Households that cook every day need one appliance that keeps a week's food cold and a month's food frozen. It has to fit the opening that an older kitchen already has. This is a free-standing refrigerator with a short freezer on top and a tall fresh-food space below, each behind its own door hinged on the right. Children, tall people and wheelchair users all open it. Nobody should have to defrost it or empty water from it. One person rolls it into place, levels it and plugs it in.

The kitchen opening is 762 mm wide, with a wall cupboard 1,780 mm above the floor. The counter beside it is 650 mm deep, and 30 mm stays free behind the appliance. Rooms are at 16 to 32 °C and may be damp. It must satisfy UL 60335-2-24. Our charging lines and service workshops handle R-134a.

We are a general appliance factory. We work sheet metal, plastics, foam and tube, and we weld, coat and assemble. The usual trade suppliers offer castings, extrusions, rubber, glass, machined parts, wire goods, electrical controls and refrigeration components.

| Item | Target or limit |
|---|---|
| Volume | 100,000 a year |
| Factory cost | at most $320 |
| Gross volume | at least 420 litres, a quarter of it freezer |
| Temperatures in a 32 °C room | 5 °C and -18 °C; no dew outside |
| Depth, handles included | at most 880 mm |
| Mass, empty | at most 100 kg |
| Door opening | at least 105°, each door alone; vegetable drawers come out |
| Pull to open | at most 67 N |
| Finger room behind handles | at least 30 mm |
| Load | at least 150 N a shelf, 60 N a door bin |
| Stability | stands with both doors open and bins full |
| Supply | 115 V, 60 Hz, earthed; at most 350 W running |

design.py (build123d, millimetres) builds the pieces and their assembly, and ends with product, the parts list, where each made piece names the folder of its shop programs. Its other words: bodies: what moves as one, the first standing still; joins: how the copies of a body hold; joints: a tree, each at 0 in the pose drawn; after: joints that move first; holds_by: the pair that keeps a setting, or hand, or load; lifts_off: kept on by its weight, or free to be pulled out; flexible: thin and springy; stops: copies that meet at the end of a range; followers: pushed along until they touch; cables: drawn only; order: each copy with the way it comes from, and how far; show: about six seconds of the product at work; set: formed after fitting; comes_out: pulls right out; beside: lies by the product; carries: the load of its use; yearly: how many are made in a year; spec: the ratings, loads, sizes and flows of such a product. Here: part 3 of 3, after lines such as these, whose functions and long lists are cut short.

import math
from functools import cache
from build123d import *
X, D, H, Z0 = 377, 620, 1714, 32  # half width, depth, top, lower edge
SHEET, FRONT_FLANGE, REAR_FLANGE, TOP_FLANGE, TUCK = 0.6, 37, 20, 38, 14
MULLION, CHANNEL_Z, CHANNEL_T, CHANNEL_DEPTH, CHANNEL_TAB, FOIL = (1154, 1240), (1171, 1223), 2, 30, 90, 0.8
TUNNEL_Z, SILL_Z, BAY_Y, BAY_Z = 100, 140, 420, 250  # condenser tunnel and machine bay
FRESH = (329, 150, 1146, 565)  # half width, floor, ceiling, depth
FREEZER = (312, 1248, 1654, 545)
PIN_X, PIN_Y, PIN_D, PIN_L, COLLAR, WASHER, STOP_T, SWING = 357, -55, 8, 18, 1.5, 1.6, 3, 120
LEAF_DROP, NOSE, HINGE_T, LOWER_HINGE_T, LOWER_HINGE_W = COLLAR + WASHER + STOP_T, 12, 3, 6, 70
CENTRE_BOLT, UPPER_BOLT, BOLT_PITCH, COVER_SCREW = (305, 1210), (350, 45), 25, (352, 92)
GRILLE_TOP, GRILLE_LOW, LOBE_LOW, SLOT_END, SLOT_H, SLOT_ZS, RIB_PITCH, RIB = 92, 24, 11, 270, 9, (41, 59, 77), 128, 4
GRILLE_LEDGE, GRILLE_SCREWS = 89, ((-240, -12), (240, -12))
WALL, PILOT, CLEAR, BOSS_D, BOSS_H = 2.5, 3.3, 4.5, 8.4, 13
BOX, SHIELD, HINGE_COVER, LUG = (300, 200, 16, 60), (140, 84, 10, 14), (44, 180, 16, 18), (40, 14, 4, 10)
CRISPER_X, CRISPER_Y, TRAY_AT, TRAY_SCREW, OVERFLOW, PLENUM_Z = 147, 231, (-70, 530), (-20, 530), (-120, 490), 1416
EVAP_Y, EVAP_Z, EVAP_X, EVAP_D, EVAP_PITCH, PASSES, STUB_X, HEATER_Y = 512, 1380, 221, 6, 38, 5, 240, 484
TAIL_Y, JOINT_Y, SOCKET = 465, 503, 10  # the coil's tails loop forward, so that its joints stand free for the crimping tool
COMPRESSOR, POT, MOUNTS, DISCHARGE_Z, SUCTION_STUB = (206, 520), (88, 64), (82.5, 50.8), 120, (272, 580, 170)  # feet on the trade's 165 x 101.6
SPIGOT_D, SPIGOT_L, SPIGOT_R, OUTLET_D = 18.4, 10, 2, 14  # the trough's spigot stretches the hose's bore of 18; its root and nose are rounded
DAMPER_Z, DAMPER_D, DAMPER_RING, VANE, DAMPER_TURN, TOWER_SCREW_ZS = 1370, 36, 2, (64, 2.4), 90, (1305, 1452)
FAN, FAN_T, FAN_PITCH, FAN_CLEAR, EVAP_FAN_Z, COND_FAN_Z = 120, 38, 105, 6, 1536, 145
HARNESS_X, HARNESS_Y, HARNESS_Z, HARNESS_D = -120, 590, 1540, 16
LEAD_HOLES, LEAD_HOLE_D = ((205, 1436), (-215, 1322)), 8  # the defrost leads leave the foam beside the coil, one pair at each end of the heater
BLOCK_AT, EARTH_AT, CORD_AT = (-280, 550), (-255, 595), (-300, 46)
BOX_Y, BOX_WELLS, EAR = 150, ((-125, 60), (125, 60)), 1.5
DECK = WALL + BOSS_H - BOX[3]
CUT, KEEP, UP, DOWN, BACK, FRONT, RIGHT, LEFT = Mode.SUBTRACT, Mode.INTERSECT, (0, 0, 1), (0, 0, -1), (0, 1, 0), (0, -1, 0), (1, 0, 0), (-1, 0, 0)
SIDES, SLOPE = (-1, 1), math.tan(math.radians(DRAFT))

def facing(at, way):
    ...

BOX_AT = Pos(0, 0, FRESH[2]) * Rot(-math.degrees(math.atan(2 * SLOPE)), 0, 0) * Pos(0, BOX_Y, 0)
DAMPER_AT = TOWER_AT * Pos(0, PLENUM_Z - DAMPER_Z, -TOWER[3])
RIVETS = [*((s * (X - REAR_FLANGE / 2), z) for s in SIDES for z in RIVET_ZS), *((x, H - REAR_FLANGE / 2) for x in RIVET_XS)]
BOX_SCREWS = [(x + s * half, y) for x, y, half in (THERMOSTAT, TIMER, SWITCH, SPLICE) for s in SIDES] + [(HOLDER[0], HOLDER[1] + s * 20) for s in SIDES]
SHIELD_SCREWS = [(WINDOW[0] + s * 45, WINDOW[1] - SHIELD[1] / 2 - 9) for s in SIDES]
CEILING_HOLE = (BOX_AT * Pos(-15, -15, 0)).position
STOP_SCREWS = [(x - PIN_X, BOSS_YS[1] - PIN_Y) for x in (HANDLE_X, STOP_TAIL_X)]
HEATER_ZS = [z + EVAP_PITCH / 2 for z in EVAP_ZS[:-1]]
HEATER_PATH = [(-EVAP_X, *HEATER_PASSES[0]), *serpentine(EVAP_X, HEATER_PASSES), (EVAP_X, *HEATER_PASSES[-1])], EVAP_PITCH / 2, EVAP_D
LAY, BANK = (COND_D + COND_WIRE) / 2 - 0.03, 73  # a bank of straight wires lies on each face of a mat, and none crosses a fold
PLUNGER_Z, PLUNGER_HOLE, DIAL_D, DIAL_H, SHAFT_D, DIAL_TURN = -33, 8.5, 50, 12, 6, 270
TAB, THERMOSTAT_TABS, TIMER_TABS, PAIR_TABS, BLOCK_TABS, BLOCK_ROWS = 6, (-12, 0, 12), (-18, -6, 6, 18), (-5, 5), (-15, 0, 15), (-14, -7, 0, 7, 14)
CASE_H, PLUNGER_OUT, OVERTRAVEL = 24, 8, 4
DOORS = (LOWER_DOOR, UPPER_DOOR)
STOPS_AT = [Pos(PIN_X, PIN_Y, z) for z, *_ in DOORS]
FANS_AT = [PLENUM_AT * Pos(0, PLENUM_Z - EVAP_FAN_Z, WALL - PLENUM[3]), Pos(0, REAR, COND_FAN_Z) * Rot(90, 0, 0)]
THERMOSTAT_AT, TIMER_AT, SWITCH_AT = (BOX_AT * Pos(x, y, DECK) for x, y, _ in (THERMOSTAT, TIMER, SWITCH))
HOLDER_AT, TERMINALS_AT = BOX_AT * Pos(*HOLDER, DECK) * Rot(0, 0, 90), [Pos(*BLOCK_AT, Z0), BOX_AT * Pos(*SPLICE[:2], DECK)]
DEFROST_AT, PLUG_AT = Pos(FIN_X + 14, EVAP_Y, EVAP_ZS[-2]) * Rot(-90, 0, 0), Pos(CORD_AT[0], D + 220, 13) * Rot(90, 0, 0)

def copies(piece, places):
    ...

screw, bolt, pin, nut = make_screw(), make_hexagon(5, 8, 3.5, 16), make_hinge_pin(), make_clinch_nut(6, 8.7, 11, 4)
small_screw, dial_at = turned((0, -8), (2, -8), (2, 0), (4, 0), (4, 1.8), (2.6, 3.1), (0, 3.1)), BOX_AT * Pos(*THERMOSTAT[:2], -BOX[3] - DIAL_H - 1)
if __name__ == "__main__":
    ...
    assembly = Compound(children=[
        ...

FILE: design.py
        Pos(*COVER_SCREW, H + HINGE_T + WALL) * small_screw,  # Hinge cover screw
        *copies(screw, [BOX_AT * Pos(x, y, DECK + EAR) for x, y in BOX_SCREWS]),  # Control screw
        *copies(screw, [BOX_AT * facing((x, y, -WALL), DOWN) for x, y in BOX_WELLS]),  # Box screw
        *copies(screw, [BOX_AT * facing((x, y, -BOX[3] - 2), DOWN) for x, y in SHIELD_SCREWS]),  # Shield screw

        *copies(screw, [Pos(x, y, GRILLE_TOP) for x, y in GRILLE_SCREWS]),  # Grille screw
        *copies(screw, [stop * facing((x, y, -STOP_T), DOWN) for stop in STOPS_AT for x, y in STOP_SCREWS]),  # Stop screw
    ])


def n(name, first=1, last=None):
    return [f"{name}-{k}" for k in range(first, (last or first) + 1)]


def made(material, finish, *names, **more):
    return {name: {"folder": name.lower().replace(" ", "_"), "material": material, "finish": finish, **more} for name in names}


def bought(what, material, finish, **grams):
    return {name.replace("_", " "): {"bought": what, "material": material, "finish": finish, "grams": g} for name, g in grams.items()}


def put(names, way=None, travel=60, **more):
    return {"put": [names] if isinstance(names, str) else names, **({"from": way, "travel": travel} if way else {}), **more}


def group(name, steps, way=None, travel=60, **more):
    return [{"group": name, "steps": steps}, put("@" + name, way, travel, **more)]


def join(kind, names, *others):
    return [[a, b, kind] for a in ([names] if isinstance(names, str) else names) for b in others]


def door_parts(k):
    """The copies of the lower door (0) or the freezer door (1)."""
    name, size, (first, last) = ("Lower", "Freezer")[k], ("Long", "Short")[k], ((1, 3), (4, 5))[k]
    two = lambda piece: n(piece, 2 * k + 1, 2 * k + 2)
    return dict(skin=n(f"{name} door skin"), liner=n(f"{name} door liner"), foam=n(f"{name} door foam"), caps=two("Door cap"), brackets=two("Handle bracket"), holders=two("Tube holder"),
                tube=n(f"{size} handle"), screws=n("Handle screw", 6 * k + 1, 6 * k + 6), stop=n("Door stop", k + 1) + two("Stop screw"), plug=n("Socket plug", k + 1), badge=n("Badge")[:k], label=n("Tip label")[k:],
                gaskets=two("Cross gasket") + n(f"{size} gasket", 1, 2), magnets=two("Cross magnet") + n(f"{size} magnet", 1, 2), bins=n(("Door bin", "Freezer bin")[k], 1, last - first + 1), lugs=n("Bin lug", 2 * first - 1, 2 * last))


def door_joins(p):
    # a groove's two walls squeeze the fins of its gasket's dart; the magnet strip is only drawn in and shut in by the corner welds
    return [*join("glue", p["skin"] + p["liner"] + p["caps"], *p["foam"]), *join("glue", p["lugs"], *p["liner"]), *join("glue", p["badge"], *p["skin"]), *join("glue", p["label"], *p["liner"]),
            *join("clamp", p["gaskets"], *p["liner"]), *join("weld", p["gaskets"][:2], *p["gaskets"][2:]), *([*pair, "press"] for pair in zip(p["magnets"], p["gaskets"])),
            *join("press", p["holders"], *p["tube"]), *join("press", p["plug"], p["caps"][1]), *([p["bins"][k // 2], lug, "rests"] for k, lug in enumerate(p["lugs"]))]


def door_steps(p):
    # the foam is poured into the open door, and rises against the liner; the four gasket strips are welded into a frame first and pushed in as one
    liner = [put(p["liner"]), put(p["lugs"][::2], RIGHT, 20), put(p["lugs"][1::2], LEFT, 20)]
    strips = [step for k, (g, m) in enumerate(zip(p["gaskets"], p["magnets"])) for step in group(g[:-2] + " strip " + g[-1], [put(g), put(m, RIGHT if k < 2 else UP, 1100)], BACK)]
    return [put(p["skin"]), put(p["caps"][0], DOWN), put(p["caps"][1], UP), put(p["foam"], in_place="poured"), *group(p["liner"][0][:-2] + " with lugs", liner, BACK, 150), *strips,
            put(p["brackets"][0], DOWN), put(p["screws"][:2], DOWN), *group(p["tube"][0][:-2] + " with holders", [put(p["tube"]), put(p["holders"][0], DOWN), put(p["holders"][1], UP)], UP),
            put(p["screws"][2], DOWN), put(p["brackets"][1], UP), put(p["screws"][3:], UP), *(put(c, DOWN) for c in p["stop"]), put(p["plug"], UP), *(put(b, FRONT) for b in p["badge"]), *(put(b, BACK) for b in p["label"]),
            put(p["bins"], path=[[0, 0, 16], [0, 150, 0]])]


def cable(colour, *points, d=2):
    points = [Vector(p) for p in points]
    ways = [(points[min(k + 1, len(points) - 1)] - points[max(k - 1, 0)]).normalized() for k in range(len(points))]
    return {"d": d, "finish": colour + " plastic", "through": [["cabinet", p, way] for p, way in zip(points, ways)]}


def tabs(place, xs):
    return [(place * Pos(x, 0, CASE_H + TAB)).position for x in xs]


def lead(colour, start, end, *via):
    """A wire between two tabs that it leaves upward."""
    return cable(colour, start, Vector(start) + (0, 0, 6), *via, end)


def buried(k, to_bay):
    """The k-th wire's way from the control box through the foam, down to the machine bay or up to the evaporator."""
    x, y, level = 4 * math.cos(k), 4 * math.sin(k), sum(MULLION) / 2
    hole, riser = CEILING_HOLE + (x, y, 0), Vector(HARNESS_X + x, HARNESS_Y + y, 0)
    start = [hole - (0, 0, 8), hole + (0, 0, 20), (hole.X, hole.Y + 25, level), (riser.X, riser.Y - 25, level)]
    if to_bay:
        return [*start, riser + (0, 0, level - 25), riser + (0, 0, BAY_Z + 20), riser + (0, 0, BAY_Z - 130)]
    return [*start, riser + (0, 0, level + 25), riser + (0, 0, HARNESS_Z - 25), (riser.X, FREEZER[3] + 20, HARNESS_Z + y), (riser.X, FREEZER[3] - 25, HARNESS_Z + y)]


def to_coil(k, hole, dx):
    """The k-th wire's way through the foam to one of the holes beside the coil."""
    x, z = hole[0] + dx, hole[1]
    return [*buried(k, False)[:5], (x, FREEZER[3] + 30, z - 20 + 2 * dx), *((x, FREEZER[3] + y, z) for y in (12, 1, -8))]


# A wire to each tab: the terminal blocks, in the bay and in the control box, have five to a pole
(LIVE, NEUTRAL, RUN), (BOX_LIVE, BOX_NEUTRAL, BOX_RUN) = (zip(*(tabs(place * Pos(0, y, 0), BLOCK_TABS) for y in BLOCK_ROWS)) for place in TERMINALS_AT)
STAT, TIME, SWITCHED, LAMP = tabs(THERMOSTAT_AT, THERMOSTAT_TABS), tabs(TIMER_AT, TIMER_TABS), tabs(SWITCH_AT, PAIR_TABS), tabs(HOLDER_AT, PAIR_TABS)
EARTH, CORD_END = Vector(EARTH_AT[0] - 4.5, EARTH_AT[1], Z0 + 0.8), Vector(CORD_AT[0], D - 12, CORD_AT[1])
STARTER = [Vector(COMPRESSOR[0] - 45, COMPRESSOR[1] + POT[1] + 12, z) for z in (90, 100, 110)]
DEFROST = [(DEFROST_AT * Pos(0, y, 14)).position for y in (-4, 4)]
EVAP_FAN, COND_FAN = ([(fan * Pos(-FAN / 2, y, FAN_T / 2)).position for y in (-4, 4)] for fan in FANS_AT)
HEATER_ENDS = [Vector(HEATER_PATH[0][k]) for k in (0, -1)]
ROUND_BAY = [(-45, -24), (40, -8), (68, 8)]  # the lamp's leads stay outside its bay
WIRING = [
    cable("black", (PLUG_AT * Pos(0, 0, 46)).position, (CORD_AT[0], D + 110, 14), (CORD_AT[0], D + 30, CORD_AT[1]), (CORD_AT[0], D + 8, CORD_AT[1]), CORD_END, d=7.8),
    *(lead(c, pole[4], CORD_END, (CORD_AT[0] + 6, D - 35, 64)) for c, pole in (("black", LIVE), ("white", NEUTRAL))), lead("green", EARTH, CORD_END),
    *(lead(c, a, b, *buried(k, True), b + (0, 0, 15)) for k, (c, a, b) in enumerate((("yellow", BOX_LIVE[0], LIVE[0]), ("white", BOX_NEUTRAL[0], NEUTRAL[0]), ("black", BOX_RUN[0], RUN[0]), ("green", STAT[1], EARTH)))),
    *(lead(c, a, b, b + (0, 0, 6)) for c, a, b in (("yellow", BOX_LIVE[1], STAT[0]), ("grey", STAT[2], TIME[2]), ("black", TIME[3], BOX_RUN[1]),
                                                   ("yellow", BOX_LIVE[2], SWITCHED[0]))),
    *(lead(c, a, b, *((BOX_AT * Pos(x, y + k, -9)).position for x, y in ROUND_BAY), b + (0, 0, 6)) for c, a, b, k in (("purple", SWITCHED[1], LAMP[0], 0), ("white", BOX_NEUTRAL[1], LAMP[1], 3))),
    lead("black", BOX_RUN[2], EVAP_FAN[0], *buried(4, False)), lead("white", BOX_NEUTRAL[2], EVAP_FAN[1], *buried(5, False)),
    lead("orange", TIME[1], DEFROST[1], *to_coil(6.8, LEAD_HOLES[0], 1.5)), lead("brown", TIME[0], DEFROST[0], *to_coil(7.8, LEAD_HOLES[0], -1.5)),
    cable("red", DEFROST[0], DEFROST[0] + (2, 4, 6), (EVAP_X - 6, EVAP_Y + 10, HEATER_ZS[-1]), HEATER_ENDS[1] + (10, 10, 0), HEATER_ENDS[1]),
    lead("white", BOX_NEUTRAL[3], HEATER_ENDS[0], *to_coil(8.8, LEAD_HOLES[1], -1.5), HEATER_ENDS[0] + (-6, 8, 6)),
    lead("green", STAT[1], HEATER_ENDS[0] + (6, 0, EVAP_D / 2), *to_coil(9.8, LEAD_HOLES[1], 1.5)),  # to the earth lead on the heater's sheath
    *(lead(c, tab, (CEILING_HOLE.X + x, SHEET + CHANNEL_T + FOIL, sum(CHANNEL_Z) / 2), *buried(k, False)[:2], (CEILING_HOLE.X + x, 60, sum(CHANNEL_Z) / 2)) for c, tab, x, k in (("black", BOX_RUN[3], -8, 11), ("white", BOX_NEUTRAL[4], 8, 12))),
    *(lead(c, tab, end, (-240, 565, 110), (-90, 565, 110), (80, 570, 105)) for c, tab, end in zip(("green", "white", "black"), (EARTH, NEUTRAL[1], RUN[1]), STARTER)),
    *(lead(c, tab, end, (-240, 580, 110), (-100, 610, 135), (-66, 610, 140)) for c, tab, end in zip(("white", "black"), (NEUTRAL[2], RUN[2]), COND_FAN)),
]

PARTS = [door_parts(0), door_parts(1)]
SHELL = ["Side panel-1", "Side panel-2", "Top panel-1", "Back panel-1", "Bottom panel-1", "Mullion channel-1", "Fresh food liner-1", "Freezer liner-1"]
DUCTS = n("Air duct", 1, 2) + n("Return duct", 1, 2)
TUBES = [f"{layer} condenser tube-1" for layer in ("Top", "Middle", "Bottom")]
WIRES, RIVETED = [n("Condenser wire", 2 * k * BANK + 1, 2 * (k + 1) * BANK) for k in range(len(TUBES))], n("Back rivet", 1, len(RIVETS))
MATS = [[put(tube), put(wires[:BANK], DOWN, 10), put(wires[BANK:], UP, 10)] for tube, wires in zip(TUBES, WIRES)]
STANDARD = {
    "TAPPING 4.2x13": ("Roller screw", "Pan screw", "Cover screw", "Control screw", "Shield screw", "Grille screw", "Stop screw", "Wall screw", "Box screw", "Tower screw"), "TAPPING 5.5x13": ("Fan screw",),
    "ISO7045 M4x8": ("Earth screw", "Hinge cover screw"), "ISO4017 M5x16": ("Bolt",), "ISO4017 M6x16": ("Foot bolt",), "ISO4017 M6x35": ("Compressor screw",), "ISO4032 M8": ("Foot nut",),
    "CLINCH M4": ("Earth nut",), "CLINCH M6": ("Clinch nut", "Compressor nut"), "NYLON M8": ("Hinge washer",), "ORING 36x2": ("Damper ring",)}
BOX_UP, BOX_DOWN, BOX_FRONT = ((BOX_AT * Pos(way)).position - BOX_AT.position for way in (UP, DOWN, FRONT))
SIDE_STEPS = [[put(f"Base rail-{k}"), put(n("Clinch nut", 2 * k - 1, 2 * k), UP, 10), put(f"Side panel-{k}", way)] for k, way in ((1, RIGHT), (2, LEFT))]

product = {
    "name": "Top-freezer refrigerator",
    "yearly": 100000,
    "pieces": {
        **made("steel DC01", "white paint", "Side panel", "Top panel", "Mullion", "Base rail", "Lower door skin", "Freezer door skin"),
        **made("mild steel S235", "white paint", "Mullion channel", "Backing plate", "Rack frame", "Rack wire"),
        **made("galvanised steel DX51D", "zinc steel", "Back panel", "Bottom panel", "Base pan", "Machine cover"),
        **made("mild steel S235", "zinc steel", "Foot plate", "Upper hinge"),
        **made("structural steel S355", "zinc steel", "Lower hinge", "Centre hinge"),
        **made("cold-heading steel C10C", "zinc steel", "Hinge pin", "Centre pin"),
        **made("ABS", "white plastic", "Fresh food liner", "Freezer liner", "Lower door liner", "Freezer door liner", "Door cap", "Hinge cover", "Base grille", "Screw anchor", "Air duct", "Return duct", "Air tower", "Damper knob", "Bin lug", "Crisper guide", "Dial"),
        **made("HIPS", "white plastic", "Shelf frame"),
        **made("ABS V0", "white plastic", "Control box", "Fan grille"),
        **made("ABS", "#a8a8a8 plastic", "Badge"),
        **made("PP", "white plastic", "Drip tray", "Tube holder"),
        **made("PS", "clear", "Door bin", "Freezer bin", "Crisper"),
        **made("PC", "clear", "Lamp shield"),
        **made("foam", "#e6d9a8 plastic", "Cabinet foam", "Lower door foam", "Freezer door foam"),  # rigid polyurethane of 35 kg/m3, 12 kg in all
        **made("TPE", "#dcdcdc plastic", "Cross gasket", "Long gasket", "Short gasket"),
        **made("rubber EPDM", "black rubber", "Condenser mount"),
        **made("zinc", "white paint", "Handle bracket"),
        **made("zinc", "zinc steel", "Door stop"),
        **made("aluminium 6063-T6", "white paint", "Long handle", "Short handle"),
        **made("aluminium 3003 brazing sheet", "aluminium", "Evaporator fins", "End plate"),
        **made("aluminium 3003-H14", "aluminium", "Evaporator tube", "Heat shield", "Drain trough", "Drain probe"),
        **made("steel DC01", "black paint", "Top condenser tube", "Middle condenser tube", "Bottom condenser tube", "Condenser wire"),
        **made("copper", "copper", "Suction line", "Capillary"),
        **{name: {"bought": what} for what, names in STANDARD.items() for name in names},
        "Handle screw": {"bought": "countersunk tapping screw ISO 7050 4.2 x 16", "material": "zinc steel", "finish": "zinc steel", "grams": 1.4, "threads": [{"male": True, "d": 4.2, "pitch": -1.4, "from": [0, 0, -2], "to": [0, 0, -16]}]},
        "Levelling foot": {"bought": "screw-in appliance glide M8, stud 30, pad 30", "material": "zinc steel", "finish": "black plastic", "grams": 17, "threads": [{"male": True, "d": 8, "pitch": 1.25, "from": [0, 0, 13], "to": [0, 0, 43]}]},
        "Bulb": {"bought": "LED appliance bulb T8 E17 120 V 3 W, 300 lm", "material": "glass", "finish": "clear", "grams": 14, "light": True, "threads": [{"male": True, "d": 17, "pitch": 2.82, "from": [0, 0, 0], "to": [0, 0, -18]}]},
        "Lamp holder": {"bought": "lamp holder E17 125 V 75 W, two ears", "material": "bakelite", "finish": "white plastic", "grams": 20, "threads": [{"male": False, "d": 17, "pitch": 2.82, "from": [0, 15, 12], "to": [0, -3, 12]}]},
        **bought("appliance roller 26 x 22, plate 70 x 32, 50 kg", "zinc steel", "zinc steel", Roller_bracket=55),
        **bought("appliance roller 26 x 22, plate 70 x 32, 50 kg", "PA6", "black plastic", Roller=12),
        **bought("nylon spacer 8.4 x 14 x 4", "PA6", "white plastic", Hinge_spacer=0.5),
        **bought("heavy washer DIN 7349 M5, 15 x 2", "mild steel", "zinc steel", Bolt_washer=2.4),
        **bought("large or penny washer M6, 20 x 1.5, zinc steel", "mild steel", "zinc steel", Compressor_washer=3.3),
        **bought("steel spacer sleeve 6.4 x 11 x 27", "mild steel", "zinc steel", Compressor_sleeve=13),
        "Back rivet": {"bought": "closed-end blind rivet ISO 15973 4 x 8, grip 0.5 to 3", "material": "aluminium", "finish": "aluminium", "grams": 0.7, "set": True},
        **bought("push-in hole plug 8.5", "LDPE", "white plastic", Socket_plug=0.5),
        **bought("self-adhesive printed vinyl label 150 x 60", "PVC", "#f5d020 plastic", Tip_label=2.5),
        **bought("flexible ferrite magnet strip 9.6 x 3.2, cut to length", "rubber", "black rubber", Cross_magnet=78, Long_magnet=115, Short_magnet=50),
        **bought("toughened glass 590 x 400 x 4, edges ground", "glass", "clear", Shelf_glass=2360),
        **bought("hermetic compressor R-134a 115 V 140 W with PTC starter, run capacitor, overload protector and rubber seats", "mild steel S235", "black paint", Compressor=8500),
        **bought("hermetic compressor R-134a 115 V 140 W with PTC starter, run capacitor, overload protector and rubber seats", "rubber", "black rubber", Compressor_seat=12),
        **bought("mains axial fan 120 x 120 x 38, 115 V 11 W, 130 m3/h, impedance protected", "PBT-GF30 V0", "black plastic", Fan_frame=380, Fan_rotor=120),
        **bought("sheathed defrost heater 115 V 270 W, d 6, cold ends 50, with earth lead", "aluminium", "aluminium", Defrost_heater=280),
        **bought("clip-on defrost thermostat 125 V 5 A with thermal fuse 72 C", "PBT-GF30 V0", "white plastic", Defrost_thermostat=15),
        **bought("refrigerator thermostat 125 V 6 A, air-sensing, shaft 6 with flat", "zinc steel", "zinc steel", Thermostat=70, Thermostat_shaft=6),
        **bought("defrost timer 120 V 10 A, 8 h", "PBT-GF30 V0", "white plastic", Defrost_timer=85),
        **bought("door push switch 125 V 1 A, travel 12, closed when let go", "PA6 V0", "white plastic", Door_switch=10, Switch_plunger=2),
        **bought("terminal block 3 poles of 5 tabs, 250 V 16 A, insulated push-on tabs", "PA6 V0", "white plastic", Terminal_block=40),
        **bought("toothed ring terminal M4", "brass", "brass", Earth_terminal=0.4),
        **bought("strain relief bushing, hole 14, round cord 8", "PA6", "black plastic", Strain_relief=2),
        **bought("moulded appliance plug NEMA 5-15P on 1.8 m of three-core cord, 10 A", "PVC", "black plastic", Plug=27),
        **bought("filter drier 19 x 90, for tubes 4.8 and 2", "copper", "copper", Drier=45),
        **bought("two-ring crimp connector for refrigerant tube, 6 to 8, with sealant", "aluminium", "aluminium", Suction_connector=4),
        **bought("two-ring crimp connector for refrigerant tube, 6 to 2, with sealant", "aluminium", "aluminium", Capillary_connector=5),
        **bought("self-adhesive butyl tape 19 wide, cut to length", "rubber", "black rubber", Suction_wrap=3, Capillary_wrap=3),
        "Drain hose": {"bought": "corrugated drain hose 20 x 1 with cuff, 1.25 m, bend radius 30", "material": "PVC", "finish": "white plastic", "grams": 105, "flexible": True},
        **bought("self-adhesive self-regulating foil heater 115 V 4 W, 580 x 32", "aluminium", "aluminium", Mullion_heater=25),
        **bought("self-adhesive slit foam pad 50 x 40 x 6", "foam", "black rubber", Line_seal=1),
        **bought("self-adhesive foam block 146 x 250 x 64", "foam", "black rubber", Air_dam=50),
        **bought("rubber grommet, hole 16, bore 11", "rubber", "black rubber", Grommet=1),
        "Dial ring": {"bought": "knob compression ring 9.5 x 4", "material": "spring steel", "finish": "blackened steel", "grams": 0.4, "flexible": True},
    },
    "bodies": {"cabinet": ["Side panel-1"], "lower door": sum(PARTS[0].values(), []), "freezer door": sum(PARTS[1].values(), []), "left crisper": ["Crisper-1"], "right crisper": ["Crisper-2"],
               "dial": ["Dial-1", "Dial ring-1", "Thermostat shaft-1"], "damper": ["Damper knob-1"], "plunger": ["Switch plunger-1"], "evaporator fan": ["Fan rotor-1"], "condenser fan": ["Fan rotor-2"]},
    "joins": [
        *join("glue", SHELL + DUCTS + ["Suction line-1", "Capillary-1", "Drain hose-1"], "Cabinet foam-1"),  # no glue: here and in the doors the foam itself bonds as it rises
        *join("weld", ["Top panel-1", "Mullion channel-1"], *n("Side panel", 1, 2)), *join("weld", "Bottom panel-1", *n("Base rail", 1, 2)), ["Mullion-1", "Mullion channel-1", "weld"],  # spot welds, which also carry the earth
        ["Backing plate-1", "Top panel-1", "weld"], ["Backing plate-2", "Mullion channel-1", "weld"],  # projection welds, made with pins through the holes
        *([rivet, panel, "stake"] for rivet, panel in zip(RIVETED, ["Side panel-2"] * 4 + ["Side panel-1"] * 4 + ["Top panel-1"] * 3)),

        ["Line seal-1", "Bottom panel-1", "glue"],
        ["Mullion heater-1", "Mullion channel-1", "glue"], ["Grommet-1", "Bottom panel-1", "snap"], *([f"Air dam-{k}", f"Base rail-{k}", "glue"] for k in (1, 2)),
        *join("glue", n("Screw anchor", 1, 6), "Freezer liner-1"), *join("glue", n("Screw anchor", 7, 8) + n("Crisper guide", 1, 2), "Fresh food liner-1"),
        *([f"Base rail-{k}", f"Side panel-{k}", "weld"] for k in (1, 2)),  # spot welds
        *([f"Clinch nut-{k}", f"Base rail-{(k + 1) // 2}", "press"] for k in range(1, 5)), *join("press", [*n("Compressor nut", 1, 4), "Earth nut-1"], "Base pan-1"),
        ["Hinge pin-1", "Lower hinge-1", "weld"], ["Hinge pin-2", "Upper hinge-1", "weld"], ["Centre pin-1", "Centre hinge-1", "weld"],  # projection welds under the collars
        *door_joins(PARTS[0]), *door_joins(PARTS[1]),
        *([f"Shelf glass-{k}", f"Shelf frame-{k}", "rests"] for k in (1, 2, 3)),  # loose, so that the frame can shrink round it
        *join("rests", n("Shelf frame", 1, 3), "Fresh food liner-1"), ["Rack frame-1", "Freezer liner-1", "rests"],

        *join("weld", n("Rack wire", 1, 16), "Rack frame-1"), *([wire, tube, "weld"] for tube, wires in zip(TUBES, WIRES) for wire in wires),  # resistance welds
        *join("weld", TUBES[::2], TUBES[1]),  # butt welds, clear of the wires
        *join("glue", n("Condenser mount", 1, 4), "Base pan-1"), *join("snap", n("Condenser mount", 1, 4), *TUBES),
        *join("braze", ["Evaporator fins-1", *n("End plate", 1, 2)], "Evaporator tube-1"),
        *join("snap", "Defrost heater-1", "Evaporator fins-1", "Drain probe-1", *n("End plate", 1, 2)), ["Defrost thermostat-1", "Evaporator tube-1", "snap"],
        *join("crimp", "Suction connector-1", "Evaporator tube-1", "Suction line-1"), *join("crimp", "Capillary connector-1", "Evaporator tube-1", "Capillary-1"),
        *([f"{line} wrap-1", f"{line} connector-1", "glue"] for line in ("Suction", "Capillary")),
        *join("solder", "Compressor-1", TUBES[0], "Suction line-1"), *join("solder", "Drier-1", TUBES[2], "Capillary-1"),  # brazed by torch
        ["Capillary-1", "Suction line-1", "solder"],
        ["Drain hose-1", "Freezer liner-1", "glue"], ["Drain trough-1", "Drain hose-1", "press"], ["Heat shield-1", "Fan grille-1", "glue"], ["Strain relief-1", "Base pan-1", "snap"], ["Dial-1", "Thermostat shaft-1", "press"], ["Dial ring-1", "Dial-1", "clamp"],
    ],
    "joints": [
        *({"name": door, "type": "hinge", "on": "cabinet", "moves": door, "at": [PIN_X, PIN_Y, z], "axis": UP, "range": [0, SWING], "holds_by": "hand"} for door, (z, *_) in zip(("lower door", "freezer door"), DOORS)),  # shut, the gasket's magnets hold it
        *({"name": name, "type": "slide", "on": "cabinet", "moves": name, "at": [s * CRISPER_X, CRISPER_Y, FRESH[1]], "axis": FRONT, "range": [0, 260], "after": {"lower door": SWING}, "comes_out": True, "lifts_off": True} for name, s in zip(("left crisper", "right crisper"), SIDES)),
        {"name": "dial", "type": "hinge", "on": "cabinet", "moves": "dial", "at": THERMOSTAT_AT.position, "axis": BOX_UP, "range": [-DIAL_TURN / 2, DIAL_TURN / 2], "holds_by": ["Thermostat shaft-1", "Thermostat-1"]},
        {"name": "damper", "type": "hinge", "on": "cabinet", "moves": "damper", "at": DAMPER_AT.position, "axis": BACK, "range": [0, DAMPER_TURN], "holds_by": ["Damper knob-1", "Damper ring-1"]},
        {"name": "plunger", "type": "slide", "on": "cabinet", "moves": "plunger", "at": (SWITCH_AT * Pos(0, 0, PLUNGER_Z - DECK)).position, "axis": BOX_FRONT, "range": [-OVERTRAVEL, PLUNGER_OUT]},
        *({"name": name, "type": "hinge", "on": "cabinet", "moves": name, "at": fan.position, "axis": BACK} for name, fan in zip(("evaporator fan", "condenser fan"), FANS_AT)),
    ],
    "stops": [{"joint": "lower door", "at": SWING, "between": ["Door stop-1", "Lower hinge-1"]}, {"joint": "freezer door", "at": SWING, "between": ["Door stop-2", "Centre hinge-1"]},
              {"joint": "lower door", "at": 0, "between": ["Long gasket-1", "Side panel-2"]}, {"joint": "freezer door", "at": 0, "between": ["Short gasket-1", "Side panel-2"]},
              *({"joint": "damper", "at": end, "between": ["Damper knob-1", "Air tower-1"]} for end in (0, DAMPER_TURN))],
    "followers": [{"joint": "plunger", "between": ["Switch plunger-1", "Lower door liner-1"], "toward": 1}],
    "cables": WIRING,
    "order": [
        {"group": "right side", "steps": SIDE_STEPS[0]}, put("@right side"),
        put("Mullion channel-1", LEFT), put("Backing plate-2", BACK), put("Mullion-1", FRONT), *group("top", [put("Top panel-1"), put("Backing plate-1", DOWN)], UP),
        put("Bottom panel-1", LEFT), *group("left side", SIDE_STEPS[1], LEFT),  # the shell is welded all round, then coated
        put("Grommet-1", DOWN), put("Mullion heater-1", BACK),
        *group("fresh food liner", [put("Fresh food liner-1"), put(n("Screw anchor", 7, 8), BOX_UP), put(n("Crisper guide", 1, 2), FRONT, 400)], path=[[0, 35, 0], [0, 0, 130], [0, 700, 0]]),
        *group("freezer liner", [put("Freezer liner-1"), put(n("Screw anchor", 1, 6), BACK)], BACK, 700),
        put(DUCTS, path=[[0, 0, 140], [0, -600, 0]]), put("Drain hose-1", in_place="threaded"),
        *group("lines", [put("Suction line-1"), put("Capillary-1", LEFT), put("Line seal-1", along="Suction line-1")], BACK, 130),
        put("Back panel-1", BACK), put(RIVETED, BACK), put("Cabinet foam-1", in_place="poured"),
        put("Air dam-1", LEFT), put("Air dam-2", RIGHT),
        *group("base", [
            put("Base pan-1"), put([*n("Compressor nut", 1, 4), "Earth nut-1"], DOWN),
            put(["Drip tray-1", "Terminal block-1", "Earth terminal-1"], UP), put([*n("Pan screw", 1, 3), "Earth screw-1"], UP),
            *group("condenser", [*group("bottom mat", MATS[2]), *group("middle mat", MATS[1], UP), *group("top mat", MATS[0], path=[[0, 0, 10], [0, -600, 0]]),
                                 put(n("Condenser mount", 1, 2), LEFT), put(n("Condenser mount", 3, 4), path=[[11, 0, 0], [0, 0, 80]])], UP, 150),
            put(["Compressor-1", *n("Compressor seat", 1, 4)], RIGHT, 200), put("Drier-1", BACK), *(put(n(f"Compressor {piece}", 1, 4), UP, 200) for piece in ("sleeve", "washer", "screw")),
            put("Strain relief-1", BACK), put("Plug-1", BACK)], path=[[0, -SOCKET - 1, 0], [0, 0, -250]]),
        *group("lower hinge", [put("Lower hinge-1"), put("Hinge pin-1", UP)], DOWN, 100), put("Foot plate-1", DOWN), put(n("Foot bolt", 1, 4), DOWN),
        *(step for k in (1, 2) for step in group(f"foot {k}", [put(f"Levelling foot-{k}"), put(f"Foot nut-{k}", UP)], DOWN)),
        *(put([f"Roller bracket-{k}", f"Roller-{k}"], DOWN) for k in range(1, 5)), put(n("Roller screw", 1, 8), DOWN),
        put("Drain trough-1", path=[[0, 0, SPIGOT_L], [20, 0, 0], [0, 0, 34], [0, -600, 0]]), put(n("Wall screw", 5, 6), FRONT, 600),
        *group("evaporator", [put("Evaporator fins-1"), put("End plate-1", RIGHT), put("End plate-2", LEFT), put("Evaporator tube-1", FRONT, 100), put("Defrost heater-1", FRONT), put("Drain probe-1", BACK),
                              put("Defrost thermostat-1", path=[[0, 10, 0], [70, 0, 0]]), put(["Suction connector-1", "Capillary connector-1"], BACK)], path=[[0, -SOCKET - 0.5, 0], [0, 0, 28], [0, -32, 0], [0, 0, 30], [0, -600, 0]]),
        put(n("Wall screw", 3, 4), FRONT, 600), put(["Suction wrap-1", "Capillary wrap-1"], in_place="wound"),
        *group("fan grille", [put("Fan grille-1"), put("Heat shield-1", BACK, 100), put(["Fan frame-1", "Fan rotor-1"], BACK, 100), put(n("Fan screw", 1, 4), FRONT),
                              *group("air tower", [put("Air tower-1"), put("Damper ring-1", BACK), put("Damper knob-1", BACK)], FRONT), put(n("Tower screw", 1, 2), FRONT)], path=[[0, 0, 8], [0, -600, 0]]),
        put(n("Wall screw", 1, 2), FRONT, 600),
        *group("machine cover", [put("Machine cover-1"), put(["Fan frame-2", "Fan rotor-2"], FRONT), put(n("Fan screw", 5, 8), BACK)], BACK), put(n("Cover screw", 1, 4), BACK),
        *group("control box", [put("Control box-1"), put(["Thermostat-1", "Thermostat shaft-1"], BOX_UP), put(["Door switch-1", "Switch plunger-1"], path=[BOX_FRONT * -14, BOX_UP * 60]), put(["Defrost timer-1", "Lamp holder-1", "Terminal block-2"], BOX_UP),
                               put(n("Control screw", 1, 10), BOX_UP), *group("dial", [put("Dial-1"), put("Dial ring-1", BOX_UP)], BOX_DOWN)], path=[BOX_DOWN * 10, [0, -300, 0]]),
        put(n("Box screw", 1, 2), BOX_DOWN, 80), put("Bulb-1", path=[[-30, 0, 0], BOX_DOWN * 60, [0, -300, 0]]), put("Lamp shield-1", BOX_DOWN), put(n("Shield screw", 1, 2), BOX_DOWN),
        *(step for k in (1, 2, 3) for step in group(f"shelf {k}", [put(f"Shelf frame-{k}"), put(f"Shelf glass-{k}", UP)], FRONT, 600)), put(n("Crisper", 1, 2), FRONT, 400),
        *group("rack", [put("Rack frame-1"), put(n("Rack wire", 1, 16), UP)], FRONT, 500),
        put("Base grille-1", FRONT, 150), put(n("Grille screw", 1, 2), UP),
        put("Hinge washer-1", UP), *group("lower door", door_steps(PARTS[0]), path=[[0, 0, 19.3], [0, -200, 0]]),
        put("Hinge spacer-1", UP), *group("centre hinge", [put("Centre hinge-1"), put("Centre pin-1", UP)], UP), put(n("Bolt washer", 1, 2), FRONT), put(n("Bolt", 1, 2), FRONT),
        put("Hinge washer-2", UP), *group("freezer door", door_steps(PARTS[1]), path=[[0, 0, 19.3], [0, -200, 0]]),
        put("Hinge washer-3", UP), *group("upper hinge", [put("Upper hinge-1"), put("Hinge pin-2", UP)], UP), put(n("Bolt washer", 3, 5), UP), put(n("Bolt", 3, 5), UP), put("Hinge cover-1", UP), put("Hinge cover screw-1", UP),
    ],
    "show": [{"move": {"lower door": SWING}, "light": True, "seconds": 1.2}, {"move": {"freezer door": 110, "right crisper": 220, "dial": 90}, "light": True, "seconds": 1.2},
             {"move": {"evaporator fan": 1440, "condenser fan": 1440, "damper": 50, "left crisper": 160}, "light": True, "seconds": 1.4, "steady": True},
             {"move": {"left crisper": 0, "right crisper": 0, "freezer door": 0}, "light": True, "seconds": 1.2}, {"move": {"lower door": 0}, "light": False, "seconds": 1.2}],
    "carries": [{"on": ["Shelf glass-2"], "newtons": 200}, {"on": ["Door bin-2"], "newtons": 80}],
    "beside": ["Plug-1"],
    "spec": {"size": [754.5, None, 1732], "volts": 115, "watts": 280, "hot": {"Defrost heater-1": 80, "Mullion heater-1": 35}},
}
